We sell accessories to people who film themselves alone: teachers, cooks, dancers. We want an auto-tracking phone holder for the table, which turns the phone so that its camera keeps facing the user.

1. Our phone app finds the face and sends direction and speed by Bluetooth. The holder turns endlessly both ways, at 25 degrees a second or more on fresh cells.
2. It takes phones 56 to 100 mm wide, about 150 mm tall, up to 12 mm thick in their case and up to 265 g. Opening it takes a pull of 25 N at most.
3. The phone sits upright or on its side, and leans at least 30 degrees forward and back. It must stay as set.
4. It stays standing at every lean on a table that slopes by 3 degrees.
5. Someone will twist the head by hand. That must break nothing.
6. It runs on AA cells, 50 hours to a set with the head turning half the time. Cells are changed without tools, and one put in backwards does no harm.
7. It also fits a photo tripod: central 1/4-20 UNC socket, at least 6 mm of thread.
8. Without a phone, upright and closed, it fits in 105 x 105 x 185 mm. With cells it weighs 300 g at most.
9. It is used indoors, in dry and humid rooms.
10. We plan 100,000 a year, at a factory cost of 6 dollars or less without cells.
11. We are a plastics moulding shop with hand assembly. Our moulds can have slides but no unscrewing cores, and nothing may need adjusting on the line.

The designer's answer:

**What the heaviest phone asks**

The worst case is a 265 g phone (2.6 N) at full lean. I set the stops at 37°. The phone's centre is then 89 mm up from the tilt hinge and 3 mm in front of it, so it reaches 89 × sin 37° + 3 × cos 37° = 56 mm out. That is 0.15 N m, and the arm and clamp (about 56 g) make it 0.16.

The same case sets the footprint. With 261 g of holder the joint centre of gravity lies (265 × 56 + 56 × 30) / 526 = 31 mm out and about 98 mm up. The feet must reach well past that, with the weight low.

**Layout: one motor, and the cells lie flat**

| Choice | Taken | Alternative | Why it loses |
|---|---|---|---|
| Powered axes | pan only | powered tilt too | a second motor and wires across an endless joint, at 6 dollars |
| Cells | three AA, flat in a triangle | three upright | 50.3 mm tall under the drive instead of 14.3: the 167 mm holder grows to 203 |
| Supply | 4.5 V | two cells, 3 V | below the 3.3 V logic, so it needs a boost converter |
| Motor | brushed, with worm | small geared stepper | at about 0.15 A turning, the mean is 95 mA: 26 hours |
| Grip | two sprung jaws | one fixed, one moving | phone centres shift by 22 mm between widths |

The triangle leaves the middle free for the tripod nut and sets the base at 93 mm across. The feet reach 42.6 mm from the axis at their weakest direction.

**From 3,050 rpm to a slow pan**

A size 300 motor gives about 0.45 mN m at 3,050 rpm on 4.5 V. A single-start worm on 24 teeth and three 3:1 spur stages make 648:1, so the head turns at 3,050 / 648 × 6 = 28°/s. At an estimated 28% efficiency the torque is 0.45 × 648 × 0.28 = 82 mN m.

The need is smaller. A 40 mm acetal thrust ring carries the head's 3.3 N: 3.3 × 0.2 × 20 mm = 13 mN m. At full lean the weight falls outside the ring. The head tips through its 0.15 mm of end play until the output gear meets the bell's hub; that puts about 3 N more on both faces, which adds some 20 mN m.

The worm's lead angle is 4.8°, so the head can't drive it back and no holding current is needed. A twisted head would therefore strip teeth. So the output gear is only squeezed, with 50 N, between the journal's end and a wave washer. It slips at 50 × 0.2 to 0.24 × (5.2 + 7.3 mm) = 0.125 to 0.15 N m, above the 0.08 N m at which the drive is rated.

Each mesh pairs acetal with nylon. Nylon swells in humid rooms, so the worm's thread and the last wheel's teeth are thinned for extra backlash.

**A tilt hinge that nobody adjusts**

Two nylon pads rub on the turntable's lug. Three disc springs press them with 150 N: 2 × 150 × 0.25 × 4.5 mm = 0.34 N m, twice the load. A shoulder bolt sets the springs' height, so the fitter simply tightens the nut. The springs are squeezed by 0.9 mm in all, so 0.1 mm of wear costs less than a tenth of the friction. A plain screw through plastic cheeks would need setting and would slacken.

**Rods that pass each other**

Each jaw rides on two 2 mm rods, one pair inside the other, so 22.5 mm of travel per side fits a 55 mm body. The jaws shut to 55 mm and open to 100. A long, soft spring on each rod gives 3.9 N shut and 9.2 N at the widest, so a jaw grips with 8 to 18 N. At the narrowest phone, friction on two sides holds 2 × 8 × 0.5 = 8 N against 2.6.

The clamp turns on an M4 bolt under a knob. Finger-tight, about 250 N, it holds roughly 250 × 0.2 × 7 mm = 0.35 N m against 0.07 from an off-centre phone. The bolt sits in a slot with 8 mm of lift, so that jaws open to as much as 97 mm pass over the arm's ledge.

**Materials and moulds**

At this volume a 10,000 dollar mould adds 0.10 to a piece in its first year. Moulding wins for every plastic piece, and one jaw moulding serves both sides.

| Pieces | Material | Process |
|---|---|---|
| Bell, chassis, cover, gear case and lid, button, turntable, arm, knob, clamp body, face plate, jaws | ABS | injection moulded |
| Worm, middle gear, output gear, pan bush, thrust ring | acetal | moulded; worm's bore reamed |
| Worm wheel, last gear, pressure pads | PA6 | moulded |
| Clutch hub | PA6-GF30 | moulded |
| Light guide | PC | moulded |
| Ledge pad; finger pads; hinge caps | EPDM; TPE; TPU | moulded |
| Feet; motor pad | EPDM; foam | die-cut |
| Cell contacts | DC01, nickel-plated | stamped |
| Cell and jaw springs | spring steel | coiled |
| Rods, hinge bolt | 23MnB4 | headed, hardened, plated |
| Tripod nut | brass C360 | turned |
| Board | FR4 | etched, placed, reflowed |

Without unscrewing cores, the cover closes by a bayonet, the worm's mould parts along its axis, and the tripod thread is cut in brass. Motor, gear pins, screws, wave washer, disc springs, switch, plugs and standard M4 hardware are bought.

**Wires stay in the base**

Two leads run from the cells and two from the motor to an upright board behind the button. The battery plug has two poles and the motor's three, so they can't be swapped. The battery leads lie in a loop, so that the chassis can be lifted away before it is unplugged. No wire reaches the head.

**Building and opening it**

1. Fit bush, ring and turntable to the bell. Add output gear, wave washer, hub and screw from below, then button and light guide.
2. Build the drive with its board. Slide it up into the bell; two sleeves find the bell's posts before the teeth meet.
3. Plug in the battery leads and screw on the chassis.
4. Fit the arm and its hinge bolt. Lay bolt, jaws, rods and springs into the open clamp body and weld on the face plate. Mount it with the knob.
5. Fit the cells and twist on the cover.

The base opens again with screws. The welded clamp is replaced whole.

**Against the brief**

| Need | Verdict |
|---|---|
| Endless turn, 25°/s | met: 28°/s at 4.5 V, slower as the cells run down |
| Direction and speed by Bluetooth | open: controller, regulator and motor bridge aren't on the model's board yet; circuit and firmware must be worked out |
| Phone 56–100 mm wide, 12 mm thick | width open: 55–100 mm, so the widest phone slides in endways, behind the hooks, with nothing to spare for tolerances; each jaw's rods need about 0.5 mm more travel. Thickness met: 14.2 mm behind the jaws' hooks |
| 265 g held | met by calculation: 8 N of friction against 2.6 |
| Pull of 25 N | to be tested: 18 N of spring, plus about 3 N of rod friction |
| Upright or sideways, lean 30° | met: 37° each way; 0.34 N m against 0.18 with the clamp lifted |
| Stands on a 3° slope | met by calculation: tips at about 6.5°, and 4.7° with the clamp lifted |
| Twisting by hand | clutch slips by 0.15 N m; to be tested |
| 50 hours | to be tested: 20 mA + half of 50 mA = 45 mA; 2,500 mAh gives 55 hours if the cells yield it all. But the 3.3 V logic stops them at 1.1 V each or above; if their discharge curve gives less than 2,250 mAh by then, the logic needs a lower voltage |
| Cells without tools, reversal | met: 45° bayonet; each plus contact lies about 0.6 mm behind its lip |
| Tripod | met: 8 mm of 1/4-20 thread, against 6 |
| Size | met: 93 x 93 x 167 mm, against 105 x 105 x 185 |
| Mass | met: 261 g with cells, against 300 |
| Humid rooms | backlash allowed for; to be tested. Jaw springs and wave washer are bare steel and need a rustproof finish |
| 100,000 a year, no adjusting, no unscrewing cores | volume not shown: cavities and assembly time are to be worked out; the rest met by shoulder bolt, bayonet and split worm mould |
| 6 dollars | not costed; one motor, moulded gears, no sensors and a shared jaw serve it. Parts and labour must be priced before release |

Besides what the table leaves open, three weak spots remain. The gears leave an estimated 2° of lost motion in pan; the buyer has yet to say whether the app can tolerate it. A phone that stands close over the ledge needs the clamp lifted before it is turned, and a wide one, whose lower corners reach further, goes in after turning. The lifted clamp also has the thinnest margin against tipping.

design.py (build123d, millimetres) builds the pieces and their assembly, and ends with product, the parts list, where each made piece names the folder of its shop programs. Its other words: bodies: what moves as one, the first standing still; joins: how the copies of a body hold; joints: a tree, each at 0 in the pose drawn; after: joints that move first; holds_by: the pair that keeps a setting, or hand, or load; loose: taken away before the rest moves; flexible: thin and springy; stops: copies that meet at the end of a range; couples: gears, screws, belts and cables; followers: pushed along until they touch; springs: their two ends; cables: drawn only; order: each copy with the way it comes from, and how far; show: about six seconds of the product at work; set: formed after fitting; comes_out: pulls right out; prop: only held or worked on; carries: the load of its use; yearly: how many are made in a year; spec: the ratings, loads, sizes and flows of such a product; turn: leaves its place by turning; drives: what moves each axis; tools: tool points with their payload. Part 1 of 3:

FILE: design.py
"""Auto-tracking phone holder: a motor in the bell pans the head; tilt, roll and jaws are set by hand."""
from functools import cache
from math import acos, cos, degrees, pi, radians, sin, tan

from build123d import *


DRAFT, SHUT_OFF = 0.7, 3.5  # of moulded walls, posts and holes, and of windows where steel shuts on steel
ROOT_R = 0.75  # inside corners of the chassis and the gear lid
PRESS, GUIDE_PRESS, PIN_PRESS, PLUG_PRESS = 0.08, 0.05, 0.03, 0.02  # interference of seats in plastic, the light guide, pins and plugs
BARB = 0.3  # height of the ring that holds a soft plug in its hole
SCREW_D, SCREW_L, SCREW_PILOT, SCREW_CLEAR, BOSS_D = 2.6, 10, 2.1, 2.9, 5.2  # thread-forming screws
M4_CLEAR, M4_PITCH, M4_FLATS = 4.3, 0.7, 7  # ISO 4017 and ISO 4032 hexagons

# Bell; the pieces of the base are measured from the table, about the pan axis
BELL_SIDE = [(46.5, 4), (45.9, 10), (44.7, 16), (41.2, 24), (37.2, 32), (33.9, 40), (31.8, 48), (30.3, 56), (28.7, 70)]
BELL_FOOT, BELL_TOP = BELL_SIDE[0][1], BELL_SIDE[-1][1]
BELL_WALL = 2.1
RIM_R, RIM_OUT_R, RIM_OUT_Z, RIM_SLOPE = 23.5, 30, 67.4, 3.3  # the bevel deepens toward the button
RECESS_Z, CEILING_Z = 65.3, 63.3  # floor under the turntable
RIM_CORE_R, RIM_CORE_Z = 25.2, 66  # groove that cores the rim
JOURNAL_D, JOURNAL_PLAY, JOURNAL_Z, END_PLAY = 12, 0.2, 54, 0.15  # the play is the bush's before it is pressed in
HUB_END = JOURNAL_Z + END_PLAY
BUSH_END = HUB_END + 0.4  # the acetal gear runs on the bell's hub, clear of the acetal bush
BUSH_D, BUSH_FLANGE_D, BUSH_FLANGE_T = 14.6, 18, 1.2
RING_OD, RING_ID, RING_T = 43, 37, 1.5  # thrust ring
BUTTON_Z, BUTTON_W, BUTTON_H, BUTTON_GAP = 40.5, 8, 10, 0.3
LIGHT_Z, LIGHT_X, LIGHT_D = 49.5, 3.5, 2  # work light and Bluetooth light
GUIDE_Y, GUIDE_T, GUIDE_SEAT, GUIDE_TIP, KEEPER_Y = 26.7, 1.35, 28.75, 31.1, 29.2  # their light guide, whose legs keep the button in
LIGHT_SLOT = 0.6  # one light's window is so much longer than it is high: the round one locates the guide, and this keeps it from turning

# Bottom cover and feet
COVER_R, COVER_Z, COVER_T = 45.8, 1, 2
FOOT_R, FOOT_W, FOOT_ARC, FOOT_T = 41, 6, 90, 1.5
FINGER_WELL_R, FINGER_WELL_D = 29, 13
HUB_D, LUG_R, LUG_ARC, LUG_T, TWIST = 25, 16, 30, 1.6, 45  # tripod seat and bayonet
WINDOW_ARC = LUG_ARC + 4
NUT_D, NUT_L, NUT_FLANGE_D, NUT_FLANGE_T = 9, 8, 11, 1.5
TRIPOD_D, TRIPOD_PITCH = 6.35, 1.27  # 1/4-20 UNC tripod socket, ISO 1222

# Chassis: three bays for IEC LR6 cells lie in a triangle round the tripod nut
DECK_R, DECK_Z, DECK_T = 40.6, 17.9, 2.2
DECK_TOP = DECK_Z + DECK_T
BAYS = (30, 150, 270)
CELL_D, CELL_L, CELL_R, CELL_Z = 14.3, 50.3, 23, 10.5
BAY_W, BAY_HALF, BAY_WALL, BAY_Z = 14.8, 27.6, 1.5, 6
BAY_INNER_L, BAY_OUTER_L = 42, 46
CORNER_R = BAY_HALF / sin(radians(60))  # where the end walls of two bays meet
CONTACT_AT = CELL_R - CORNER_R / 2  # from there to the cell's axis
CONTACT_T, CONTACT_W, CONTACT_Z, CONTACT_BEND = 0.4, 7.4, 6.8, 0.8
BRIDGE_SETBACK = CONTACT_BEND * tan(radians(30))  # from the corner to where the bend begins
TAB_W, TAB_PLAY, TAB_FOLD, LEAD_HOLE = 3, 0.2, 45, 1
FOLD_Z, LEAD_HOLE_Z, TAB_TOP = DECK_TOP - 0.5, DECK_TOP + 2.1, DECK_TOP + 3.6  # on the tab before it is folded
FOLD_L = radians(TAB_FOLD) * (CONTACT_BEND + CONTACT_T / 2)
CELL_SPRING_D, CELL_SPRING_WIRE = 4.8, 0.5
COLLAR_D, COLLAR_H = CELL_SPRING_D - 2 * CELL_SPRING_WIRE, 1  # of a minus contact, crimped in the spring's end coils
DIMPLE_D, DIMPLE_H = 3, 0.6  # of a plus contact
LIP_T, LIP_OVER, LIP_PLAY = 1.15, 0.6, 0.1  # lips hold a contact's edges, and keep a reversed cell 0.6 off the dimple
SIGN_AT, SIGN_L, SIGN_W, SIGN_DEEP = 16, 6, 1.2, 0.3  # polarity marks
CELL_SPRING_L = 2 * (BAY_HALF - CONTACT_T) - DIMPLE_H - CELL_L
CHASSIS_SCREW_R = 35.2

# Pan drive: a worm and three spur stages, 24 x 3 x 3 x 3 = 648:1
MODULE, PRESSURE_ANGLE, BACKLASH = 0.5, 20, 0.08
WORM_THINNING = 0.1  # more backlash, off the worm's thread: it lies aslant in the straight teeth of a nylon wheel that swells
LAST_WHEEL_THINNING = 0.06  # more backlash, off the teeth of the large nylon wheel, which swells in room air
WORM_WHEEL_TEETH, PINION_TEETH, WHEEL_TEETH = 24, 15, 45
LAST_MODULE, LAST_TEETH, OUTPUT_TEETH, LAST_SHIFT = 0.7, 11, 33, 0.3  # contact ratio 1.47, and 1.2 with all the play taken up
CENTRES, LAST_CENTRES = MODULE * (PINION_TEETH + WHEEL_TEETH) / 2, LAST_MODULE * (LAST_TEETH + OUTPUT_TEETH) / 2
PINION_TIP_D, LAST_TIP_D = MODULE * (PINION_TEETH + 2), LAST_MODULE * (LAST_TEETH + 2 + 2 * LAST_SHIFT)
GEAR_ANGLE = 10  # the first gear lies under the spindle, the other two make a triangle with it
GEAR_SPREAD = degrees(acos(LAST_CENTRES / CENTRES / 2))
GEAR_AT = [(0, 0), *[(r * cos(radians(a)), r * sin(radians(a))) for r, a in ((CENTRES, GEAR_ANGLE), (LAST_CENTRES, GEAR_ANGLE - GEAR_SPREAD))]]
GEAR_Z, GEAR_TOP = (32.7, 36.3, 40.5), (39.8, 44.3, 54.5)
WHEEL_FACE, OUTPUT_FACE, OUTPUT_WEB, TOOTH_CHAMFER = 3, 5, 2.2, 0.5
PIN_D, PIN_SEAT, PIN_Z, PIN_SHORT, PIN_LONG, PIN_PLAY = 2, 2.05, (28.7, 32, 36), 14, 22, 0.05  # ISO 2338 pins
PIN_ROOM = 0.7  # over a pin, which the standard lets be 0.5 too long
WORM_PITCH_D, WORM_L, WORM_AT, WORM_LEAD, WORM_TURNS = 6, 11, 2.2, pi * MODULE, 7
MOTOR_D, MOTOR_L, MOTOR_CAP, MOTOR_BOSS_D, MOTOR_BOSS_H = 24.4, 12.3, 2.5, 6, 1.2  # size 300 can
SHAFT_D, SHAFT_L, MOTOR_TAB_AT, MOTOR_TAB_L, MOTOR_HOLE_AT = 2, 8, 8, 2.5, 8.5
WORM_BORE, WORM_BORE_L, WORM_CORE = 1.97, SHAFT_L - WORM_AT, 1.2  # reamed; the shaft is pressed in to the bore's floor
MOTOR_X, MOTOR_Y = -8.6, -(WORM_PITCH_D + MODULE * WORM_WHEEL_TEETH) / 2
SPLIT_Z = GEAR_Z[0] + WHEEL_FACE / 2  # the gear case parts on the motor's axis
CRADLE_R = MOTOR_D / 2 + 0.1
FOAM_X, FOAM_L, FOAM_W, FOAM_T, FOAM_CORNER, FOAM_SQUEEZE = -15.9, 5, 8, 2, 0.8, 0.65  # the pad that keeps the motor down
FOAM_TOP = SPLIT_Z + MOTOR_D / 2 + FOAM_T - FOAM_SQUEEZE
CASE_WALL, CHAMBER_R, WELL_Z, LID_TOP = 1.5, 12.4, 30.2, 46.2
WELL_X, WELL_Y = (MOTOR_X + CASE_WALL, 7.5), (-13.6, 7.5)  # room of the worm and its wheel
CASE_X, PIN_POST_D = (-21.5, 16), 4.6
TOWER_D = BOSS_D + 0.5  # room for a screw's head and its driver
LID_SCREWS = [(-11.5, 7.6), (-4, -18), (25.2, -9)]
DRIVE_SCREWS = [(-1.5, -24), (-1, 15.2), (-18.3, 8.2)]
SLEEVE_D, SLEEVE_H = 8, 7  # two sleeves find the bell's posts before the teeth, the pin and the button meet

# Slip clutch: a wave washer squeezes the output gear between the journal's end and a hub that is keyed to the spindle
STUB_D, STUB_PLAY, STUB_FLATS, STUB_KEY_L = 6, 0.1, 4.8, 1.5
WAVE_OD, WAVE_ID, WAVE_T, WAVE_H = 17, 12.2, 0.25, 0.9  # 1.55 high when free, 77 N/mm: 50 N
CLUTCH_HUB_T = 2
WEB_Z = JOURNAL_Z - OUTPUT_WEB
STUB_Z, WAVE_Z = WEB_Z - 0.1 - STUB_KEY_L, WEB_Z - WAVE_H

# Board, upright behind the button; places on it are measured from its middle
BOARD_W, BOARD_H, BOARD_T, BOARD_CORNER, BOARD_Y, BOARD_Z = 35, 28, 1, 3, 20, 43.5
CASE_BACK = BOARD_Y - CASE_WALL - 0.5  # inside of the wall that carries the board
BOARD_SCREW_X, BOARD_SCREW_Z, BOARD_SCREW_D, BOARD_SCREW_L, BOARD_HOLE = 13.5, 48.7, 2.2, 8, 2.4
BOARD_PILOT_END = BOARD_Y + BOARD_T - BOARD_SCREW_L - 0.7
SWITCH_H, SWITCH_TRAVEL = 5, 0.25
SOCKET_X, SOCKET_Y, SOCKET_MOUTH, PLUG_OUT, PLUG_PITCH, PLUG_Z = 11, -10.7, 2.45, 2.4, 1.25, 2  # JST GH
BATTERY_POLES, MOTOR_POLES = 2, 3  # so that the two plugs can't be swapped; the motor's middle pole is empty

# Turntable
DISC_R, DISC_TOP = 23, 69.8
DISH_R, DISH_RIM_R, DISH_Z = 16.6, 22.4, 68  # the top rolls off from its rim to a floor round the neck
DISH_ROLL = ((DISH_RIM_R - DISH_R) ** 2 / (DISC_TOP - DISH_Z) + DISC_TOP - DISH_Z) / 2  # the radius of that curve
DISC_Z = RECESS_Z + RING_T
DISH_UNDER = DISC_Z - 0.6
MARKS, MARK_TURN, MARK_R, MARK_SWIRL = 24, 4, (17, 21.8), 1.3  # curved steps in the dish; their inner ends sweep aside
MARK_DEEP, MARK_RAMP, MARK_SLOPE = (0.25, 0.55, 0.65, 0.55, 0.25), 2.4, 32  # the riser's height along a step, and the ramp behind it
NECK_D, NECK_Z, STEP_D, STEP_Z = 28, 71.5, 22, 72.6
HINGE_Z, HINGE_LUG_R, HINGE_LUG_HALF = 82, 6.2, 7.2
HINGE_BORE = 6.2
TILT_RANGE, TILT = 37, 3  # each way from upright; as it stands, leaning back

# Arm, measured from the hinge
ARM_HALF, ARM_WAIST, ARM_TOP_R, ARM_FRONT, ROLL_Z = 13, 34, 12, -11.9, 63
ARM_BACK = [(-13.2, -2), (-15, 4), (-16.5, 13), (-16.9, 28), (-16.1, 45), (-15.1, 63), (-15, 76)]
FLUTE_W, FLUTE_PITCH, FLUTE_FLOOR = 5.2, 8, [(-15.6, 0), (-15.9, 60)]
LEDGE_Z, LEDGE_FRONT, LEDGE_BLEND, LEDGE_FLOOR = 10.8, 13, 1.2, 8.7
LEDGE_BACK = ARM_FRONT + LEDGE_BLEND + 0.1
LEDGE_PAD_W, LEDGE_PAD_T, HATCH_PITCH, HATCH_H = 22.6, 1.4, 2, 0.35
FORK_HALF, FORK_DEEP, FORK_TOP = HINGE_LUG_HALF + 0.8, 11, 7
HINGE_BOSS_D, HINGE_BOSS_X, HINGE_BOSS_BLEND, CAP_D, CAP_X = 17, 16.6, 0.8, 14.4, 18
CAP_BORE, CAP_BORE_X = 13.2, 13.7
PRESSURE_FLATS, PRESSURE_T, PRESSURE_RIM_D, PRESSURE_RIM_T = 10.8, 3, 12.8, 1.2  # a hexagon pad in each cheek rubs on the lug
PRESSURE_GATE_Y = 5.7  # a flat on its rim keeps the gate's vestige off the arm
PRESSURE_PLAY, PRESSURE_FLOAT = 0.2, 0.3  # of the right one, which slides
HINGE_SPRINGS, HINGE_SPRING_H = 3, 0.5  # DIN 2093 C 12.5 disc springs in series, each 0.8 high when free: 150 N
STACK_X = HINGE_LUG_HALF + PRESSURE_T + PRESSURE_RIM_T
BOLT_SEAT_X = STACK_X + HINGE_SPRINGS * HINGE_SPRING_H
SHOULDER_D, SHOULDER_L = 6, STACK_X + BOLT_SEAT_X  # the hinge bolt's shoulder sets the springs' height
HINGE_HEAD_D, HINGE_HEAD_H, HINGE_KEY, HINGE_KEY_L = 9, 3, 4, 2
HINGE_THREAD_L = 5.3  # with its run-out of one pitch, which lies in the washer
M4_WASHER_D, M4_WASHER_T = 9, 0.8  # ISO 7089
ROLL_PAD_D, CLAMP_Y, KNOB_Y = 22, -11.5, -15.9
ROLL_LIFT = 8  # the roll bolt rises in a slot behind the knob, so that wide-open jaws pass over the ledge

# Knob
KNOB_D, KNOB_L, KNOB_RECESS_D, KNOB_FLUTES, KNOB_FLUTE_L = 22, 10.6, 10.5, 18, 7
KNOB_WEB, M4_NUT_H, ROLL_BOLT_L = 2.8, 3.2, 14

# Clamp, measured from the middle of its back
CLAMP_HALF, CLAMP_H, CLAMP_T, PLATE_T = 27.5, 31, 8, 1.5
SEAM_Y = CLAMP_T - PLATE_T
RIBS, RIB_L, RIB_W, RIB_H, RIB_PITCH = 3, 48, 2.4, 0.8, 7.5
ROD_D, ROD_Y, ROD_OUTER, ROD_INNER = 2, 3.5, 12, 6.8
ROD_HEAD_D, ROD_HEAD_T, ROD_PLAY = 4.2, 1.3, 0.2
ROD_GRIP, ROD_KNURL_L, ROD_PRESS = 5.5, 5, 0.05  # its knurled end is pressed into the jaw, to the floor of a drafted hole
RODS = [(1, ROD_INNER), (1, -ROD_INNER), (-1, ROD_OUTER), (-1, -ROD_OUTER)]  # the side of its jaw, and its height
BORE_D = ROD_HEAD_D + 0.2
END_WALL, BOLT_FLOOR, BOLT_SLOT = 3, 3, M4_FLATS + 0.2
KEY_X, KEY_T, KEY_H = 15, 1.3, 1.6  # ribs that locate the face plate in the bolt's slot
WELD_Z, WELD_L, RIDGE_W, RIDGE_H, TRAP_W = 14.7, 52, 0.6, 0.5, 0.8  # the face plate's energy directors and flash traps
SPRING_D, SPRING_WIRE = 3.1, 0.4
TONGUE_Y, TONGUE_T, TONGUE_H, TONGUE_L = 1.7, 2.8, 6, 3
GRIP_MIN, GRIP_MAX = 56, 100
JAW_GAP = GRIP_MIN - 1  # between the pads with the jaws shut, so that the narrowest phone is gripped too
JAW_TRAVEL = (GRIP_MAX - JAW_GAP) / 2
ROD_HEAD_X = CLAMP_HALF - 2  # under the head, with the jaws shut
ROD_L = ROD_HEAD_X + CLAMP_HALF + ROD_GRIP

# Jaw, measured from the face that meets the clamp body
JAW_SIDE = [(0, 15), (8.8, 22), (26, 21), (26, 12.3), (16, 8.2)]
JAW_W, JAW_WALL, JAW_BACK, JAW_RIM = 8.4, 1.9, 8.6, 2.8
JAW_CROWN_R, JAW_CROWN_Y = 120, 7  # the outer face curves in toward the finger tips
JAW_CORNER, JAW_EDGE, JAW_SEAM, JAW_BEVEL = 1.5, 1.1, 2, 10  # inside the seam that runs round it, the wall leans in by that angle
FINGER_Z, FINGER_X, FINGER_HOOK, FINGER_HOOK_Y = 13.3, 1.4, 0.6, 23
PAD_L, PAD_W, PAD_T, PAD_Y, PAD_Z, PAD_PITCH = 13.2, 6.6, 1, 16.1, 17.2, 1.45
PAD_STEM_L, PAD_STEM_W, PAD_STEM_H = 10, 3.8, 4
PAD_KNURL = CLAMP_HALF + FINGER_X - PAD_T - JAW_GAP / 2

# Phone
PHONE_W, PHONE_H, PHONE_T, PHONE_CORNER, PHONE_Z = 75.7, 150.9, 8.3, 11.5, 13.6
LENS_AT, LENS_D = (-25.5, 138), 11.5
JAW_OPEN = (PHONE_W - JAW_GAP) / 2
SPRING_L = ROD_HEAD_X + CLAMP_HALF - END_WALL - JAW_OPEN


# Features that the mouldings share
class Block(BasePartObject):
    """A block between two values on each axis."""

    def __init__(self, x, y, z, mode=Mode.ADD):
        low = min(x), min(y), min(z)
        super().__init__(Solid.make_box(max(x) - low[0], max(y) - low[1], max(z) - low[2], Plane(low)), mode=mode)


class Post(BasePartObject):
    """A round post or cored hole, d across at height tip, that widens by its draft toward height root."""

    def __init__(self, d, tip, root, draft=DRAFT, mode=Mode.ADD):
        length, plane = abs(root - tip), Plane((0, 0, tip), x_dir=(1, 0, 0), z_dir=(0, 0, root - tip))
        wide = d / 2 + length * tan(radians(draft))
        super().__init__(Solid.make_cone(d / 2, wide, length, plane) if draft else Solid.make_cylinder(d / 2, length, plane), mode=mode)


class Pin(Post):
    """A plain cylinder between two heights."""

    def __init__(self, d, start, end, mode=Mode.ADD):
        super().__init__(d, start, end, 0, mode)


class LeadIn(Post):
    """The chamfer at the mouth of a hole of diameter d; way says where the hole goes."""

    def __init__(self, d, mouth, way, size=0.3):
        super().__init__(d - 0.2, mouth + way * (size + 0.1), mouth, 45, Mode.SUBTRACT)


class Drafted(BasePartObject):
    """A wall or pocket with the sketch's outline at height root, that narrows by its draft toward height tip."""

    def __init__(self, sketch, root, tip, draft=DRAFT, mode=Mode.ADD):
        root_plane = Plane((0, 0, root), z_dir=(0, 0, tip - root))
        prism = Solid.extrude(sketch.face().moved(Pos(0, 0, root)), (0, 0, tip - root))
        sides = [face for face in prism.faces() if abs(face.normal_at().Z) < 0.5]
        super().__init__(prism.draft(sides, root_plane, draft), mode=mode)


def roots(piece, z):
    """The edges where walls and posts stand on the piece's largest flat face at height z."""
    floor = piece.faces().filter_by(Axis.Z).filter_by_position(Axis.Z, z - 0.01, z + 0.01).sort_by(SortBy.AREA)[-1]
    return floor.inner_wires().edges()


def rounded_box(x, y, radius, grow=0):
    with BuildSketch() as outline:
        with Locations((sum(x) / 2, sum(y) / 2)):
            Rectangle(x[1] - x[0] + 2 * grow, y[1] - y[0] + 2 * grow)
        if radius:
            fillet(outline.vertices(), radius + grow)
    return outline.sketch


def sector(inner, outer, middle, arc):
    with BuildSketch() as outline:
        with BuildLine():
            ends = [CenterArc((0, 0), r, middle - arc / 2, arc) for r in (inner, outer)]
            Line(ends[0] @ 0, ends[1] @ 0)
            Line(ends[0] @ 1, ends[1] @ 1)
        make_face()
    return outline.sketch


def hatch(length, width, pitch):
    """The diamonds of a cross-hatched grip."""
    diagonal = pitch * 2 ** 0.5
    across, along = int(length / diagonal), int(width / diagonal)
    with BuildSketch() as diamonds:
        with GridLocations(diagonal, diagonal, across, along):
            Rectangle(0.7 * pitch, 0.7 * pitch, rotation=45)
        with GridLocations(diagonal, diagonal, across - 1, along - 1):
            Rectangle(0.7 * pitch, 0.7 * pitch, rotation=45)
    return diamonds.sketch


def hexagon_outline(flats):
    with BuildSketch() as outline:
        RegularPolygon(flats / 2, 6, major_radius=False)
    return outline.sketch


def teeth(count, module=MODULE, shift=0, thinning=0):
    """Involute teeth of a moulded gear, one of them on +x."""
    pitch, angle = module * count / 2, radians(PRESSURE_ANGLE)
    base, root, tip = pitch * cos(angle), pitch + (shift - 1.25) * module, pitch + (shift + 1) * module
    involute = lambda r: tan(acos(base / r)) - acos(base / r)
    half = lambda r: ((pi + 4 * shift * tan(angle)) * module - BACKLASH - 2 * thinning) / 4 / pitch + involute(pitch) - involute(max(r, base))
    point = lambda r, side, k: (r * cos(2 * pi * k / count + side * half(r)), r * sin(2 * pi * k / count + side * half(r)))
    start = max(base, root)
    with BuildSketch() as outline:
        with BuildLine():
            for k in range(count):
                for side in (-1, 1):
                    ThreePointArc(*[point(r, side, k) for r in (start, (start + tip) / 2, tip)])
                    if start > root:
                        Line(point(root, side, k), point(start, side, k))
                Line(point(tip, -1, k), point(tip, 1, k))
                Line(point(root, 1, k), point(root, -1, k + 1))
        make_face()
    return outline.sketch


# The base
@cache
def bell_body(inset, top=BELL_TOP):
    """The bell's solid shape, drawn in by inset."""
    side = [(r - inset, z) for r, z in BELL_SIDE]
    with BuildPart() as body:
        with BuildSketch(Plane.XZ):
            with BuildLine():
                Spline(*side)
                Polyline(side[-1], (0, BELL_TOP), (0, BELL_FOOT), side[0])
            make_face()
            split(bisect_by=Plane.XZ.offset(-top), keep=Keep.TOP)
        revolve(axis=Axis.Z)
    return body.part


def facing_front(z):
    """The plane whose normal points out through the button's side of the bell, at height z."""
    return Plane((0, 0, z), x_dir=(-1, 0, 0), z_dir=(0, 1, 0))


def bell_windows(start):
    """The openings for the button and the two lights."""
    with BuildPart() as windows:
        with BuildSketch(facing_front(BUTTON_Z).offset(start)):
            SlotOverall(BUTTON_H + 0.5, BUTTON_W + 0.5, rotation=90)
            with Locations((-LIGHT_X, LIGHT_Z - BUTTON_Z)):
                Circle(LIGHT_D / 2)
            with Locations((LIGHT_X, LIGHT_Z - BUTTON_Z)):
                SlotCenterToCenter(LIGHT_SLOT, LIGHT_D)
        extrude(amount=60)
    return windows.part


def make_bell():
    with BuildPart() as bevel:
        Pin(2 * RIM_OUT_R - 0.2, RIM_OUT_Z - 3, BELL_TOP + 1)
        with BuildSketch(Plane.XY.offset(BELL_TOP)):
            Circle(RIM_R + 0.6)
        with BuildSketch(Plane.XY.offset(RIM_OUT_Z).rotated((-RIM_SLOPE, 0, 0))):
            Circle(RIM_OUT_R)
        with BuildSketch(Plane.XY.offset(RIM_OUT_Z - 4)):
            Circle(RIM_OUT_R + 2)
        loft(ruled=True, mode=Mode.SUBTRACT)
    with BuildPart() as room:
        add(bell_body(BELL_WALL, RIM_CORE_Z))
        Post(2 * RIM_CORE_R, CEILING_Z, BELL_TOP, draft=2, mode=Mode.SUBTRACT)
    with BuildPart() as pillars:  # for the chassis
        with PolarLocations(CHASSIS_SCREW_R, len(BAYS), BAYS[0]):
            Post(BOSS_D, DECK_TOP, BUTTON_Z)
            Post(SCREW_PILOT - 0.2, DECK_TOP + 12, DECK_TOP, draft=0.5, mode=Mode.SUBTRACT)
            LeadIn(SCREW_PILOT + 0.1, DECK_TOP, 1)
        add(bell_body(BELL_WALL / 2), mode=Mode.INTERSECT)
    with BuildPart() as bell:
        add(bell_body(0))
        add(bevel.part, mode=Mode.SUBTRACT)
        fillet([e for e in bell.edges() if e.bounding_box().size.X > 2 * RIM_R + 6 and e.center().Z > CEILING_Z], 0.8)
        add(room.part, mode=Mode.SUBTRACT)
        add(pillars.part)
        Post(BUSH_D + 3.6, HUB_END, CEILING_Z)  # takes the pan bush; its end keeps the output gear down
        with Locations(*DRIVE_SCREWS):  # for the gear case
            Post(BOSS_D, LID_TOP, RIM_CORE_Z + 0.5)
            Post(SCREW_PILOT - 0.2, CEILING_Z - 0.5, LID_TOP, draft=0.5, mode=Mode.SUBTRACT)
            LeadIn(SCREW_PILOT + 0.1, LID_TOP, 1)
        with Locations(GEAR_AT[2]):  # holds the top of the last gear's pin
            Post(4.4, GEAR_TOP[2] + 0.3, CEILING_Z)
            Pin(PIN_SEAT, GEAR_TOP[2], PIN_Z[2] + PIN_LONG + PIN_ROOM, mode=Mode.SUBTRACT)
            Post(PIN_D - 0.6, CEILING_Z - 0.5, GEAR_TOP[2], mode=Mode.SUBTRACT)
            LeadIn(PIN_D, GEAR_TOP[2] + 0.3, 1, 0.5)
        Post(2 * RIM_R - 0.2, RECESS_Z, BELL_TOP + 1, draft=1.2, mode=Mode.SUBTRACT)
        Pin(RING_ID - 0.3, RECESS_Z, RECESS_Z + 0.8)  # centres the thrust ring
        Pin(RING_ID - 3, RECESS_Z, RECESS_Z + 1, mode=Mode.SUBTRACT)
        Post(BUSH_D - PRESS, HUB_END, RECESS_Z, draft=0.55, mode=Mode.SUBTRACT)
        LeadIn(BUSH_D + 0.1, RECESS_Z, -1, 0.5)
        add(bell_windows(BOARD_Y + 7), mode=Mode.SUBTRACT)
    return bell.part


def make_pan_bush():
    """The journal runs in its bore, greased."""
    top = RECESS_Z + BUSH_FLANGE_T
    with BuildPart() as bush:
        Post(BUSH_D, BUSH_END, RECESS_Z, draft=0.55)
        chamfer(bush.edges().group_by(Axis.Z)[0], 0.3)
        Pin(BUSH_FLANGE_D, RECESS_Z, top)
        Post(JOURNAL_D + JOURNAL_PLAY, JOURNAL_Z, top, draft=0.55, mode=Mode.SUBTRACT)
        LeadIn(JOURNAL_D + 0.4, top, -1, 0.5)
    return bush.part


def make_thrust_ring():
    with BuildPart() as ring:
        with BuildSketch():
            Circle(RING_OD / 2)
            Circle(RING_ID / 2, mode=Mode.SUBTRACT)
        extrude(amount=RING_T)
        chamfer(ring.edges().group_by(Axis.Z)[-1], 0.4)
    return ring.part


def make_button():
    stem_end = BOARD_Y + BOARD_T + SWITCH_H + BUTTON_GAP
    with BuildPart() as flange:
        with BuildSketch(facing_front(BUTTON_Z)):
            SlotOverall(BUTTON_H + 2.6, BUTTON_W + 2.6, rotation=90)
        extrude(amount=50)
        add(bell_body(BELL_WALL + 0.02), mode=Mode.INTERSECT)
    with BuildPart() as hollow:
        with BuildSketch(facing_front(BUTTON_Z)):
            SlotOverall(BUTTON_H - 2.6, BUTTON_W - 2.6, rotation=90)
        extrude(amount=50)
        add(bell_body(1.5), mode=Mode.INTERSECT)
    with BuildPart() as button:
        with BuildSketch(facing_front(BUTTON_Z)):
            SlotOverall(BUTTON_H, BUTTON_W, rotation=90)
        extrude(amount=50)
        add(bell_body(0), mode=Mode.INTERSECT)  # flush, so that a hand round the bell doesn't work it
        add(flange.part)
        add(bell_body(BELL_WALL + 1.2), mode=Mode.SUBTRACT)
        add(hollow.part, mode=Mode.SUBTRACT)
        with Locations(facing_front(BUTTON_Z)):
            Post(2.8, stem_end, stem_end + 6.6, draft=1)
        chamfer(button.edges().group_by(Axis.Y)[0], 0.8)  # the switch slides in past this cone
    return button.part


def make_light_guide():
    """It is pressed into the bell after the button, and its two legs stand behind the button's flange."""
    front, leg = GUIDE_Y + GUIDE_T, LIGHT_Z - BUTTON_Z
    with BuildPart() as guide:
        with BuildSketch(Plane.XY.offset(GUIDE_Y)):
            SlotCenterToCenter(2 * LIGHT_X, LIGHT_D + 1.4)
            with Locations((-LIGHT_X, -leg / 2), (LIGHT_X, -leg / 2)):
                SlotCenterToCenter(leg, LIGHT_D, rotation=90)
        extrude(amount=GUIDE_T)
        with GridLocations(2 * LIGHT_X, 0, 2, 1):
            Pin(LIGHT_D + GUIDE_PRESS, front, GUIDE_TIP)
            Pin(LIGHT_D + 1, front, GUIDE_SEAT)
            Post(LIGHT_D, BOARD_Y + 3, GUIDE_Y, draft=1)
            with Locations((0, -leg)):
                Post(1.6, KEEPER_Y, front, draft=2)
        Post(LIGHT_D, BOARD_Y + BOARD_T + 1, GUIDE_Y, draft=1)  # the board backs it by this foot
        chamfer(guide.edges().group_by(Axis.Z)[0], 0.5)
        chamfer(guide.edges().group_by(Axis.Z)[-1], 0.3)
    return guide.part


def foot_outline(grow=0):
    with BuildSketch() as outline:
        SlotArc(Edge.make_circle(FOOT_R, start_angle=-FOOT_ARC / 2, end_angle=FOOT_ARC / 2), FOOT_W + 2 * grow)
    return outline.sketch


def make_foot():
    with BuildPart() as foot:
        extrude(foot_outline(), FOOT_T, dir=(0, 0, 1))
    return foot.part


def make_cover():
    floor, race = COVER_Z + COVER_T, COVER_Z + LUG_T + 0.1
    lip = BELL_SIDE[0][0] - BELL_WALL - 0.25
    opened, shut = TWIST + WINDOW_ARC / 2, 360 / len(BAYS) - LUG_ARC / 2 - 0.3  # a stop fills the race from one lug's way in to the next lug
    with BuildPart() as cover:
        with BuildSketch(Plane.XZ):
            Polygon((0, COVER_Z), (COVER_R - 0.2, COVER_Z), (COVER_R, BELL_FOOT), (lip, BELL_FOOT), (lip - 0.3, BELL_FOOT + 2.3), (lip - 1.5, BELL_FOOT + 2.3),
                    (lip - 1.7, floor), (LUG_R + 3, floor), (LUG_R + 2, race + 1.5), (0, race + 1.5), align=None)
        revolve(axis=Axis.Z)
        fillet(cover.edges().filter_by(GeomType.CIRCLE).group_by(Axis.Z)[0], 1.4)
        Pin(2 * LUG_R + 0.8, 0, race, mode=Mode.SUBTRACT)  # race of the bayonet
        for corner in (bay + 60 for bay in BAYS):
            extrude(Pos(0, 0, COVER_Z) * sector(HUB_D / 2, LUG_R + 1, corner + (opened + shut) / 2, shut - opened), race - COVER_Z, dir=(0, 0, 1))  # stop
            extrude(sector(HUB_D / 3, LUG_R + 0.4, corner + TWIST, WINDOW_ARC), BELL_FOOT + 1, dir=(0, 0, 1), mode=Mode.SUBTRACT)  # way in
            with Locations(Rot(0, 0, corner + LUG_ARC / 2 + 3.5) * Pos(HUB_D / 2 + 1.6, 0, 0)):  # detent behind the lug
                Post(0.4, race - 0.7, race, draft=45)
        Pin(HUB_D + 0.7, 0, BELL_FOOT + 1, mode=Mode.SUBTRACT)
        with PolarLocations(0, len(BAYS), BAYS[0]):  # seats of the feet
            add(extrude(foot_outline(0.2), FOOT_T, dir=(0, 0, 1), mode=Mode.PRIVATE), mode=Mode.SUBTRACT)
        with PolarLocations(FINGER_WELL_R, len(BAYS), BAYS[0] + 60):  # finger wells
            Post(FINGER_WELL_D, COVER_Z + 0.6, COVER_Z, draft=45, mode=Mode.SUBTRACT)
    return cover.part


def corner_place(angle, side):
    """On the end wall of a bay: x runs from the corner at that angle along the wall, y into the wall for side 1 and out of it for side -1."""
    return Rot(0, 0, angle) * Pos(CORNER_R, 0, 0) * Rot(0, 0, -60 * side)


def hub_windows():
    """The mould reaches the top of each bayonet lug through these."""
    with BuildPart() as windows:
        for bay in BAYS:
            Drafted(sector(HUB_D / 2 - 3.4, LUG_R + 1.4, bay + 60, LUG_ARC + 14), DECK_TOP + 1, COVER_Z + LUG_T, draft=SHUT_OFF)
    return windows.part


def contact_lip(edge):
    """The guide of a contact's outer edge (1) or inner edge (-1), on the end wall of a bay."""
    slot_x, slot_y = CONTACT_W / 2 + LIP_PLAY, -CONTACT_T - LIP_PLAY
    tip = CONTACT_W / 2 - LIP_OVER
    corners = [(slot_x, BAY_WALL), (slot_x, slot_y), (tip, slot_y), (tip, slot_y - LIP_T), (slot_x + LIP_T, slot_y - LIP_T), (slot_x + LIP_T, BAY_WALL)]
    with BuildSketch() as lip:
        with Locations(corner_place(0, 1)):
            Polygon(*[(CONTACT_AT + edge * x, y) for x, y in corners[::edge]], align=None)
    return lip.sketch


def make_chassis():
    inner, outer = CELL_R - BAY_W / 2, CELL_R + BAY_W / 2
    with BuildSketch() as ends:
        with Locations(corner_place(0, 1)):
            Rectangle(CONTACT_AT + CONTACT_W / 2 + LIP_T, BAY_WALL, align=Align.MIN)
        add(contact_lip(1))
        split(bisect_by=Plane.XZ)
        mirror(about=Plane.XZ)
        fillet(ends.vertices().sort_by(Axis.X)[0], CONTACT_BEND + 0.4)
        fillet(ends.vertices().sort_by_distance((CORNER_R + BAY_WALL / sin(radians(60)), 0))[0], 2 * ROOT_R)
    with BuildSketch() as terminal_ends:
        add(ends.sketch)
        add(contact_lip(-1))
        mirror(about=Plane.XZ)
    with BuildPart() as well:
        Post(HUB_D - 3.4, COVER_Z + LUG_T, DECK_TOP + 1)
        Post(NUT_D + 4, COVER_Z + NUT_L - NUT_FLANGE_T, COVER_Z + LUG_T, draft=1, mode=Mode.SUBTRACT)
        fillet(well.edges().group_by(Axis.Z)[0], ROOT_R)
    with BuildPart() as chassis:
        Pin(2 * DECK_R + 4, DECK_Z, DECK_TOP)
        with PolarLocations(0, len(BAYS), BAYS[0]):
            Drafted(rounded_box((inner - BAY_WALL, inner), (-BAY_INNER_L / 2, BAY_INNER_L / 2), 0.4), DECK_Z, BAY_Z)
            Drafted(rounded_box((outer, outer + BAY_WALL), (-BAY_OUTER_L / 2, BAY_OUTER_L / 2), 0.4), DECK_Z, BAY_Z)
        fillet(roots(chassis, DECK_Z), ROOT_R)
        for bay, walls in zip(BAYS, (terminal_ends, ends, ends)):
            with Locations(Rot(0, 0, bay + 60)):
                Drafted(walls.sketch, DECK_Z, BAY_Z, draft=0.55)
        behind = [corner_place(bay + 60, side) * Pos(CONTACT_AT, side * BAY_WALL, DECK_Z) for bay in BAYS for side in (-1, 1)]
        fillet([roots(chassis, DECK_Z).sort_by_distance(place.position)[0] for place in behind], ROOT_R)  # the contacts' side stays square
        Pin(2 * DECK_R, 0, DECK_TOP, mode=Mode.INTERSECT)
        with BuildSketch(Plane.XY.offset(DECK_Z)):  # plus and minus in each bay's floor
            with PolarLocations(CELL_R, len(BAYS), BAYS[0]):
                with Locations((0, -SIGN_AT), (0, SIGN_AT), Pos(0, SIGN_AT) * Rot(0, 0, 90)):
                    Rectangle(SIGN_L, SIGN_W)
        extrude(amount=SIGN_DEEP, mode=Mode.SUBTRACT)
        Post(HUB_D, COVER_Z, DECK_Z, draft=0.55)
        fillet(roots(chassis, DECK_Z).sort_by_distance((0, 0, DECK_Z))[0], 0.5)
        add(well.part, mode=Mode.SUBTRACT)
        add(hub_windows(), mode=Mode.SUBTRACT)
        for bay in BAYS:
            extrude(Pos(0, 0, COVER_Z) * sector(HUB_D / 2 - 1, LUG_R, bay + 60, LUG_ARC), LUG_T, dir=(0, 0, 1))
        with PolarLocations(0, len(BAYS), BAYS[0]):  # ribs tie the nut's boss to the hub's wall
            Drafted(rounded_box((NUT_D / 2 + 1.5, HUB_D / 2 - 1), (-0.6, 0.6), 0), COVER_Z + LUG_T, COVER_Z + NUT_L - NUT_FLANGE_T - 0.5)
        Pin(NUT_D - PRESS, 0, DECK_Z, mode=Mode.SUBTRACT)
        LeadIn(NUT_D - PRESS, COVER_Z + NUT_L - NUT_FLANGE_T, -1, 0.4)
        with PolarLocations(CHASSIS_SCREW_R, len(BAYS), BAYS[0]):  # collars take the bell's pillars
            Pin(BOSS_D + 2.6, DECK_TOP, DECK_TOP + 1)
            Post(BOSS_D + 0.2, DECK_TOP, DECK_TOP + 1, draft=15, mode=Mode.SUBTRACT)
            Pin(SCREW_CLEAR, DECK_Z, DECK_TOP, mode=Mode.SUBTRACT)
        for side in (-1, 1):  # slots for the contacts' tabs
            with Locations(*[corner_place(bay + 60, side) for bay in BAYS]):
                Block((CONTACT_AT - (TAB_W + TAB_PLAY) / 2, CONTACT_AT + (TAB_W + TAB_PLAY) / 2), (0, -side * (CONTACT_T + TAB_PLAY)), (DECK_Z, DECK_TOP), mode=Mode.SUBTRACT)
    return chassis.part


def make_tripod_nut():
    with BuildPart() as nut:
        Pin(NUT_D, 0, NUT_L)  # knurled
        Pin(NUT_FLANGE_D, NUT_L - NUT_FLANGE_T, NUT_L)
        chamfer(nut.edges().group_by(Axis.Z)[0], 0.4)
        Pin(TRIPOD_D, 0, NUT_L, mode=Mode.SUBTRACT)
    return nut.part


def contact_outline(start):
    """One contact and its tab: x from the cell's axis, y the height over the table."""
    edge, tab = CONTACT_W / 2, TAB_W / 2
    return [(start, CONTACT_Z), (edge, CONTACT_Z), (edge, DECK_Z), (tab, DECK_Z), (tab, TAB_TOP - 1), (tab - 0.5, TAB_TOP),
            (0.5 - tab, TAB_TOP), (-tab, TAB_TOP - 1), (-tab, DECK_Z), (start, DECK_Z)]


FOLD_AXIS = Axis((0, FOLD_Z, CONTACT_T + CONTACT_BEND), (1, 0, 0))
FOLDED = Pos(FOLD_AXIS.position) * Rot(TAB_FOLD, 0, 0) * Pos(-FOLD_AXIS.position) * Pos(0, -FOLD_L, 0)  # takes a tab's end from flat to folded


def contact(start, hole, plus, folded):
    """A plus contact has a dimple, a minus one a collar for its spring. Its tab is folded over once it is through the deck."""
    with BuildPart() as plate:
        with BuildSketch():
            Polygon(*contact_outline(start), align=None)
            if hole:
                with Locations((0, LEAD_HOLE_Z)):
                    Circle(hole / 2, mode=Mode.SUBTRACT)
        extrude(amount=CONTACT_T)
        with Locations((0, CELL_Z)):
            if plus:
                Post(DIMPLE_D, CONTACT_T + DIMPLE_H, CONTACT_T, draft=45)
                Post(DIMPLE_D, DIMPLE_H, 0, draft=45, mode=Mode.SUBTRACT)
            else:
                Pin(COLLAR_D, 0, CONTACT_T + COLLAR_H)
                Pin(COLLAR_D - CONTACT_T, 0, CONTACT_T + COLLAR_H, mode=Mode.SUBTRACT)
        if folded:
            end = split(bisect_by=Plane.ZX.offset(FOLD_Z + FOLD_L), keep=Keep.TOP, mode=Mode.PRIVATE)
            split(bisect_by=Plane.ZX.offset(FOLD_Z), keep=Keep.BOTTOM)
            revolve(plate.faces().sort_by(Axis.Y)[-1], FOLD_AXIS, TAB_FOLD)
            add(end.moved(FOLDED))
    return plate.part


def make_terminal(folded=True):
    return contact(-CONTACT_W / 2, LEAD_HOLE, True, folded)


def make_spring_terminal(folded=True):
    return contact(-CONTACT_W / 2, LEAD_HOLE, False, folded)


def bridge_half(plus, folded):
    with BuildPart() as half:
        with Locations(Plane.XZ * Pos(CONTACT_AT, 0, 0)):
            add(contact(BRIDGE_SETBACK - CONTACT_AT, 0, plus, folded))
        revolve(half.faces().sort_by(Axis.X)[0], Axis((BRIDGE_SETBACK, CONTACT_BEND, 0), (0, 0, -1)), 30)
    return half.part


def make_bridge(folded=True):
    with BuildPart() as bridge:
        add(bridge_half(True, folded))
        mirror(bridge_half(False, folded), about=Plane((0, 0, 0), z_dir=(cos(radians(30)), -sin(radians(30)), 0)))
    return bridge.part


def coil(outer, wire, length):
    with BuildPart() as spring:
        Pin(outer, 0, length)
        Pin(outer - 2 * wire, 0, length, mode=Mode.SUBTRACT)
    return spring.part


def make_cell_spring():
    return coil(CELL_SPRING_D, CELL_SPRING_WIRE, CELL_SPRING_L)


# The pan drive
MOTOR_PLANE = Plane((MOTOR_X, MOTOR_Y, SPLIT_Z), x_dir=(0, 1, 0), z_dir=(1, 0, 0))


def chamber(grow, tip, corner=0):
    """The gear case's room from the parting to height tip, where it may be rounded; grown by the wall, its outside."""
    with BuildPart() as room:
        Drafted(rounded_box((WELL_X[0], CASE_X[1]), (WELL_Y[0], CASE_BACK), 1.5, grow), SPLIT_Z, tip)
        Drafted(rounded_box((CASE_X[0], 0), (MOTOR_Y + MOTOR_D / 2 + CASE_WALL + 0.2, CASE_BACK), 3, grow), SPLIT_Z, tip)
        with Locations(*GEAR_AT[1:]):
            Post(2 * (CHAMBER_R + grow), tip, SPLIT_Z)
        if corner:
            fillet(room.faces().sort_by(Axis.Z)[-1].edges(), corner)
    return room.part


def barrel(grow, side):
    """The motor's cradle on one side of the parting; grown by the wall, its outside."""
    r = CRADLE_R + grow
    with BuildPart() as cradle:
        with Locations(MOTOR_PLANE):
            Pin(2 * r, -MOTOR_L - 3, 3)
        Drafted(rounded_box((MOTOR_X - MOTOR_L - 0.2 - grow, MOTOR_X + 0.15 + grow), (MOTOR_Y - r - 3, MOTOR_Y + r + 3), 1), SPLIT_Z, SPLIT_Z + side * (r + 1), mode=Mode.INTERSECT)
    return cradle.part


def foam_pocket(grow):
    """The seat of the motor's pad in the lid; grown by the wall, its outside."""
    x, y = FOAM_L / 2 + 0.2, FOAM_W / 2 + 0.2
    with BuildPart() as pocket:
        Drafted(rounded_box((FOAM_X - x, FOAM_X + x), (MOTOR_Y - y, MOTOR_Y + y), 0.5, grow), FOAM_TOP - 3, FOAM_TOP + grow)
    return pocket.part


def make_motor_pad():
    with BuildPart() as pad:
        with BuildSketch():
            RectangleRounded(FOAM_L, FOAM_W, FOAM_CORNER)
        extrude(amount=FOAM_T)
    return pad.part


def corner_room(grow):
    """It cores the lid between the worm's room and the screw boss beside it."""
    with BuildPart() as room:
        Drafted(rounded_box((WELL_X[0], 0), (LID_SCREWS[1][1] + BOSS_D / 2, MOTOR_Y), 1.5, grow), SPLIT_Z, LID_TOP - CASE_WALL + grow)
        fillet(room.faces().sort_by(Axis.Z)[-1].edges(), ROOT_R)
    return room.part


def motor_notches():
    """Room for the motor's two bearings and its terminals."""
    with BuildPart() as notches:
        with Locations(MOTOR_PLANE):
            Pin(MOTOR_BOSS_D + 0.1, -MOTOR_L - 3, CASE_WALL + 0.5)
            for x in (-MOTOR_TAB_AT, MOTOR_TAB_AT):
                Block((x - 1.3, x + 1.3), (-1.8, 1.8), (-MOTOR_L - 3, -MOTOR_L), mode=Mode.ADD)
    return notches.part


def make_gear_case():
    under = SPLIT_Z - CASE_WALL
    with BuildPart() as case:
        add(chamber(CASE_WALL, under))
        with Locations(*LID_SCREWS):
            Pin(BOSS_D + 0.6, under, SPLIT_Z)
        Block((WELL_X[0] - 1, 0), (LID_SCREWS[1][1], WELL_Y[0]), (under, SPLIT_Z))
        add(barrel(CASE_WALL, -1))
        Drafted(rounded_box(WELL_X, WELL_Y, 1.5, CASE_WALL), under, WELL_Z - CASE_WALL)
        Drafted(rounded_box(WELL_X, WELL_Y, 1.5), SPLIT_Z, WELL_Z, mode=Mode.SUBTRACT)
        add(barrel(0, -1), mode=Mode.SUBTRACT)
        add(motor_notches(), mode=Mode.SUBTRACT)
        for place, top, seat, floor in zip(GEAR_AT, GEAR_Z, PIN_Z, (WELL_Z, SPLIT_Z, SPLIT_Z)):  # each gear stands on a post, into which its pin is pressed
            with Locations(place):
                Post(PIN_POST_D, top, floor)
                if seat < floor:
                    Post(PIN_POST_D, seat - CASE_WALL, floor - CASE_WALL)
                Pin(PIN_D - PIN_PRESS, seat, top, mode=Mode.SUBTRACT)
                LeadIn(PIN_D, top, -1)
        with Locations(*LID_SCREWS):
            Pin(SCREW_CLEAR, under, SPLIT_Z, mode=Mode.SUBTRACT)
        with Locations(*DRIVE_SCREWS[1:]):
            Pin(TOWER_D, under, SPLIT_Z, mode=Mode.SUBTRACT)
    return case.part

def make_gear_lid():
    under, tower = LID_TOP - CASE_WALL, DRIVE_SCREWS[0]
    sleeves = list(zip(DRIVE_SCREWS, (SLEEVE_H, 1, SLEEVE_H)))
    corner_boss = rounded_box((WELL_X[0] - 1, 0), (LID_SCREWS[1][1] - BOSS_D / 2, WELL_Y[0]), ROOT_R)  # joined fully to the cradle, the chamber and the tower
    with BuildPart() as plan:
        add(chamber(CASE_WALL, LID_TOP + 1))
        Drafted(corner_boss, SPLIT_Z, LID_TOP + 1)
    with BuildPart() as coves:  # at the sleeves' roots, as far as the lid's top reaches
        Pin(4 * BOARD_Y, LID_TOP - 0.5, LID_TOP)
        for place, height in sleeves[::2]:
            with Locations(place):
                Post(SLEEVE_D, LID_TOP + height, LID_TOP)
        fillet(roots(coves, LID_TOP), ROOT_R)
        add(plan.part, mode=Mode.INTERSECT)
        split(bisect_by=Plane.XY.offset(LID_TOP))
    with BuildPart() as lid:
        add(chamber(CASE_WALL, LID_TOP))
        add(barrel(CASE_WALL, 1))
        add(foam_pocket(CASE_WALL))
        with Locations(tower):
            Post(TOWER_D + 2.6, LID_TOP, SPLIT_Z)
        Drafted(corner_boss, SPLIT_Z, LID_TOP)
        with Locations(LID_SCREWS[2]):
            Post(BOSS_D, SPLIT_Z + SCREW_L + 0.4, SPLIT_Z)
        add(chamber(0, under, ROOT_R), mode=Mode.SUBTRACT)
        add(corner_room(0), mode=Mode.SUBTRACT)
        add(barrel(0, 1), mode=Mode.SUBTRACT)
        add(foam_pocket(0), mode=Mode.SUBTRACT)
        add(motor_notches(), mode=Mode.SUBTRACT)
        x, y = LID_SCREWS[0]
        Drafted(rounded_box((x - BOSS_D / 2, x + BOSS_D / 2), (y - 3.6, y + BOSS_D / 2), 0.8), under, SPLIT_Z)
        with Locations(tower):
            Post(TOWER_D, under, SPLIT_Z, mode=Mode.SUBTRACT)
        with Locations(*LID_SCREWS[:2]):
            Post(SCREW_PILOT - 0.1, under - 0.5, SPLIT_Z, draft=0.5, mode=Mode.SUBTRACT)
        with Locations(LID_SCREWS[2]):
            Post(SCREW_PILOT - 0.1, SPLIT_Z + SCREW_L - 0.8, SPLIT_Z, draft=0.5, mode=Mode.SUBTRACT)
        with Locations(*LID_SCREWS):
            LeadIn(SCREW_PILOT + 0.1, SPLIT_Z, 1)
        Post(4.4, GEAR_TOP[0] + 0.3, under)  # keeps the first gear down
        with Locations(GEAR_AT[2]):  # the last pinion stands out through a collar, which keeps its wheel down
            Pin(LAST_TIP_D + 3.5, GEAR_Z[2] + WHEEL_FACE + 0.3, under)
            Pin(LAST_TIP_D + 1.2, SPLIT_Z, LID_TOP, mode=Mode.SUBTRACT)
        with Locations(GEAR_AT[1]):
            Post(PIN_POST_D, PIN_Z[1] + PIN_SHORT + PIN_ROOM + CASE_WALL, LID_TOP)
        for place, seat, mouth in zip(GEAR_AT, PIN_Z, (GEAR_TOP[0] + 0.3, under)):
            with Locations(place):
                Pin(PIN_SEAT, SPLIT_Z, seat + PIN_SHORT + PIN_ROOM, mode=Mode.SUBTRACT)
                LeadIn(PIN_D, mouth, 1, 0.4)
        for x in (-BOARD_SCREW_X, BOARD_SCREW_X):  # blocks for the board's screws
            Drafted(rounded_box((x - 2.2, x + 2.2), (BOARD_PILOT_END - 2, BOARD_Y + 1), 0.6), LID_TOP, BOARD_SCREW_Z + 2.2)
            Block((x - 3, x + 3), (BOARD_Y, BOARD_Y + 2), (LID_TOP, BOARD_Z + BOARD_H), mode=Mode.SUBTRACT)
        with Locations(facing_front(BOARD_SCREW_Z)):  # a pilot hole in each
            with GridLocations(2 * BOARD_SCREW_X, 0, 2, 1):
                Post(0.78 * BOARD_SCREW_D, BOARD_PILOT_END, BOARD_Y, draft=0.5, mode=Mode.SUBTRACT)
        add(coves.part)
        for place, height in sleeves:  # sleeves and a collar take the bell's posts
            with Locations(place):
                Post(SLEEVE_D, LID_TOP + height, LID_TOP)
                Post(BOSS_D + 0.2, LID_TOP, LID_TOP + height, draft=2, mode=Mode.SUBTRACT)
                LeadIn(BOSS_D + 0.2 + 2 * height * tan(radians(2)), LID_TOP + height, -1, 0.5)
                Pin(SCREW_CLEAR, under, LID_TOP, mode=Mode.SUBTRACT)
        with Locations(facing_front(BUTTON_Z - 3)):  # pads back the board under the switch and the sockets
            with GridLocations(SOCKET_X, 0, 3, 1):
                Post(3, BOARD_Y, CASE_BACK + 1, draft=10)
    return lid.part


def chamfered(outline, tip_d, start, end):
    """Teeth from height start to height end, where they are chamfered to slide into mesh."""
    with BuildPart() as gear:
        extrude(Pos(0, 0, start) * outline, abs(end - start), dir=(0, 0, end - start))
        Post(tip_d - 2 * TOOTH_CHAMFER, end, start, draft=45, mode=Mode.INTERSECT)
    return gear.part


def compound_gear(stage, wheel_teeth, pinion, tip_d, pinion_face=None, thinning=0):
    """A wheel and its pinion in one moulding, free on a pin."""
    top = GEAR_TOP[stage] - GEAR_Z[stage]
    with BuildPart() as gear:
        extrude(teeth(wheel_teeth, thinning=thinning), WHEEL_FACE)
        if wheel_teeth == WHEEL_TEETH:  # thinned to a web between hub and rim
            Post(MODULE * wheel_teeth - 4.6, WHEEL_FACE - 1.2, WHEEL_FACE, draft=10, mode=Mode.SUBTRACT)
            Post(tip_d + 0.1, top - pinion_face if pinion_face else WHEEL_FACE, 1)
        add(chamfered(pinion, tip_d, WHEEL_FACE, top))
        Pin(PIN_D + PIN_PLAY, 0, top, mode=Mode.SUBTRACT)
        LeadIn(PIN_D + PIN_PLAY, 0, 1)
    return gear.part


def make_worm_gear():
    return compound_gear(0, WORM_WHEEL_TEETH, teeth(PINION_TEETH), PINION_TIP_D)


def make_middle_gear():
    return compound_gear(1, WHEEL_TEETH, teeth(PINION_TEETH), PINION_TIP_D)


def make_last_gear():
    return compound_gear(2, WHEEL_TEETH, teeth(LAST_TEETH, LAST_MODULE, LAST_SHIFT), LAST_TIP_D, OUTPUT_FACE + 1, LAST_WHEEL_THINNING)


def make_output_gear():
    """The clutch spring presses its web against the journal's end; it slips on both if the head is forced round. Its recess centres the spring."""
    with BuildPart() as gear:
        add(chamfered(teeth(OUTPUT_TEETH, LAST_MODULE, -LAST_SHIFT), LAST_MODULE * (OUTPUT_TEETH + 2 - 2 * LAST_SHIFT), OUTPUT_FACE, 0))
        Post(WAVE_OD + 0.4, OUTPUT_FACE - OUTPUT_WEB, 0, draft=6, mode=Mode.SUBTRACT)
        Pin(STUB_D, 0, OUTPUT_FACE, mode=Mode.SUBTRACT)
        LeadIn(STUB_D, OUTPUT_FACE, -1)
    return gear.part


def make_clutch_hub():
    """It sits on the spindle's hexagon, so that the screw under it carries none of the clutch's torque."""
    top = WEB_Z - 0.3
    with BuildPart() as hub:
        Pin(WAVE_OD, WAVE_Z - CLUTCH_HUB_T, WAVE_Z)
        Post(WAVE_ID - 1, top, WAVE_Z, draft=30)
        extrude(Pos(0, 0, STUB_Z) * hexagon_outline(STUB_FLATS + STUB_PLAY), top - STUB_Z, mode=Mode.SUBTRACT)
        chamfer(hub.faces().sort_by(Axis.Z)[-1].inner_wires()[0].edges(), 0.3)
        Pin(SCREW_CLEAR, WAVE_Z - CLUTCH_HUB_T, STUB_Z, mode=Mode.SUBTRACT)
    return hub.part


def make_worm(reamed=True):
    pitch, root = WORM_PITCH_D / 2, WORM_PITCH_D / 2 - 1.25 * MODULE
    half = lambda r: (WORM_LEAD + BACKLASH + 2 * WORM_THINNING) / 4 + (r - pitch) * tan(radians(PRESSURE_ANGLE))
    crest = pitch + MODULE + 0.1
    with BuildPart() as groove:
        with BuildLine() as turn:
            Helix(WORM_LEAD, WORM_LEAD, pitch)
        with BuildSketch(Plane.XZ):
            Polygon((root, -half(root)), (crest, -half(crest)), (crest, half(crest)), (root, half(root)), align=None)
        sweep(path=turn.line, is_frenet=True)
    with BuildPart() as worm:
        Pin(WORM_PITCH_D + 2 * MODULE, 0, WORM_L)
        chamfer(worm.edges().group_by(Axis.Z)[-1], 0.5)
        for k in range(1, WORM_TURNS + 1):
            add(groove.part.moved(Pos(0, 0, k * WORM_LEAD)), mode=Mode.SUBTRACT)
        Post(WORM_CORE, WORM_L, 0, mode=Mode.SUBTRACT)
        LeadIn(WORM_BORE, 0, 1)
        if reamed:
            Pin(WORM_BORE, 0, WORM_BORE_L, mode=Mode.SUBTRACT)
    return worm.part


def make_board():
    with BuildPart() as board:
        with BuildSketch():
            RectangleRounded(BOARD_W, BOARD_H, BOARD_CORNER)
            with Locations(*[(x, BOARD_SCREW_Z - BOARD_Z) for x in (-BOARD_SCREW_X, BOARD_SCREW_X)]):
                Circle(BOARD_HOLE / 2, mode=Mode.SUBTRACT)
        extrude(amount=BOARD_T)
    return board.part


# The head
def along_x(side, z=0):
    """The plane whose normal points along the hinge or the rods, to that side."""
    return Plane((0, 0, z), x_dir=(0, side, 0), z_dir=(side, 0, 0))


def swirl_step():
    """What one mark takes out of the dish: a curved riser, and a ramp that runs out behind it."""
    with BuildPart() as mark:
        for k, deep in enumerate(MARK_DEEP):
            inward = 1 - k / (len(MARK_DEEP) - 1)
            r = MARK_R[1] - inward * (MARK_R[1] - MARK_R[0])
            y = MARK_SWIRL * inward ** 3
            z = DISC_TOP - DISH_ROLL + (DISH_ROLL ** 2 - (DISH_RIM_R - r) ** 2) ** 0.5 - deep
            top = z + MARK_RAMP * tan(radians(MARK_SLOPE))
            with BuildSketch(Plane.YZ.offset(r)):
                Polygon((y, z), (y + MARK_RAMP, top), (y - 0.2, top), align=None)
        loft()
    return mark.part


def make_turntable():
    with BuildPart() as step:
        Pin(STEP_D, NECK_Z, STEP_Z)
        fillet(step.edges().group_by(Axis.Z)[-1], 0.5)
        Block((-HINGE_LUG_HALF, HINGE_LUG_HALF), (-STEP_D, STEP_D), (NECK_Z, STEP_Z), mode=Mode.INTERSECT)
    with BuildPart() as lug:
        with BuildSketch(Plane.YZ):
            with BuildLine():
                crown = CenterArc((0, HINGE_Z), HINGE_LUG_R, 1, 178)
                Polyline(crown @ 1, (-HINGE_LUG_R - 0.16, STEP_Z), (HINGE_LUG_R + 0.16, STEP_Z), crown @ 0)
            make_face()
        extrude(amount=HINGE_LUG_HALF, both=True)
        fillet([e for e in lug.edges() if abs(e.center().X) > 1 and e.center().Z > STEP_Z + 1], 0.6)
    with BuildSketch() as pocket:
        with Locations((0, STEP_Z - HINGE_Z + 0.3)):
            Rectangle(8.4, 5, align=(Align.CENTER, Align.MIN))
        Circle(HINGE_LUG_R - 0.2, mode=Mode.SUBTRACT)
        fillet(pocket.vertices(), 0.5)
    with BuildPart() as table:
        with BuildSketch(Plane.XZ) as section:
            with BuildLine():
                dish = RadiusArc((DISH_R, DISH_Z), (DISH_RIM_R, DISC_TOP), DISH_ROLL)
                Polyline(dish @ 1, (DISC_R - 0.1, DISC_TOP), (DISC_R, DISC_Z), (DISH_R, DISC_Z), (DISH_R - 0.6, DISH_UNDER), (0, DISH_UNDER),
                         (0, NECK_Z), (NECK_D / 2, NECK_Z), (NECK_D / 2 + 0.1, DISH_Z), dish @ 0)
            make_face()
            fillet([v for v in section.vertices() if abs(v.X - NECK_D / 2) < 0.2], 0.9)
        revolve(axis=Axis.Z)
        with PolarLocations(0, MARKS, MARK_TURN):
            add(swirl_step(), mode=Mode.SUBTRACT)
        add(step.part)
        add(lug.part)
        with Locations(along_x(1, HINGE_Z), along_x(-1, HINGE_Z)):  # bored, and cored from both sides
            Pin(HINGE_BORE, 0, HINGE_LUG_HALF, mode=Mode.SUBTRACT)
            LeadIn(HINGE_BORE, HINGE_LUG_HALF, -1)
            Drafted(pocket.sketch, HINGE_LUG_HALF, 1, draft=1, mode=Mode.SUBTRACT)
        Post(NECK_D - 4.4, NECK_Z - 2, DISH_UNDER, draft=2, mode=Mode.SUBTRACT)  # hollow neck
        with BuildSketch(Plane.XZ):  # journal
            rise = (NECK_Z - 1 - JOURNAL_Z) * tan(radians(0.55))
            r = JOURNAL_D / 2
            Polygon((r - 1.3, JOURNAL_Z), (r - 0.3, JOURNAL_Z), (r, JOURNAL_Z + 0.3), (r + rise, NECK_Z - 1), (r - 1.3 - rise, NECK_Z - 1), align=None)
        revolve(axis=Axis.Z)
        Post(STUB_D - STUB_PLAY, JOURNAL_Z, NECK_Z - 1, draft=0.55)  # carries the output gear and the clutch hub
        Pin(STUB_D - STUB_PLAY, STUB_Z + STUB_KEY_L, JOURNAL_Z)
        extrude(Pos(0, 0, STUB_Z) * hexagon_outline(STUB_FLATS), STUB_KEY_L)
        with PolarLocations(0, 4, 45):  # ribs tie it to the journal
            Drafted(rounded_box((STUB_D / 2 - 0.6, JOURNAL_D / 2 - 0.6), (-0.65, 0.65), 0), NECK_Z - 1, JOURNAL_Z + 0.6, draft=0.55)
        Post(SCREW_PILOT - 0.2, NECK_Z - 2, STUB_Z, draft=0.5, mode=Mode.SUBTRACT)
        LeadIn(SCREW_PILOT + 0.1, STUB_Z, 1)
    return table.part
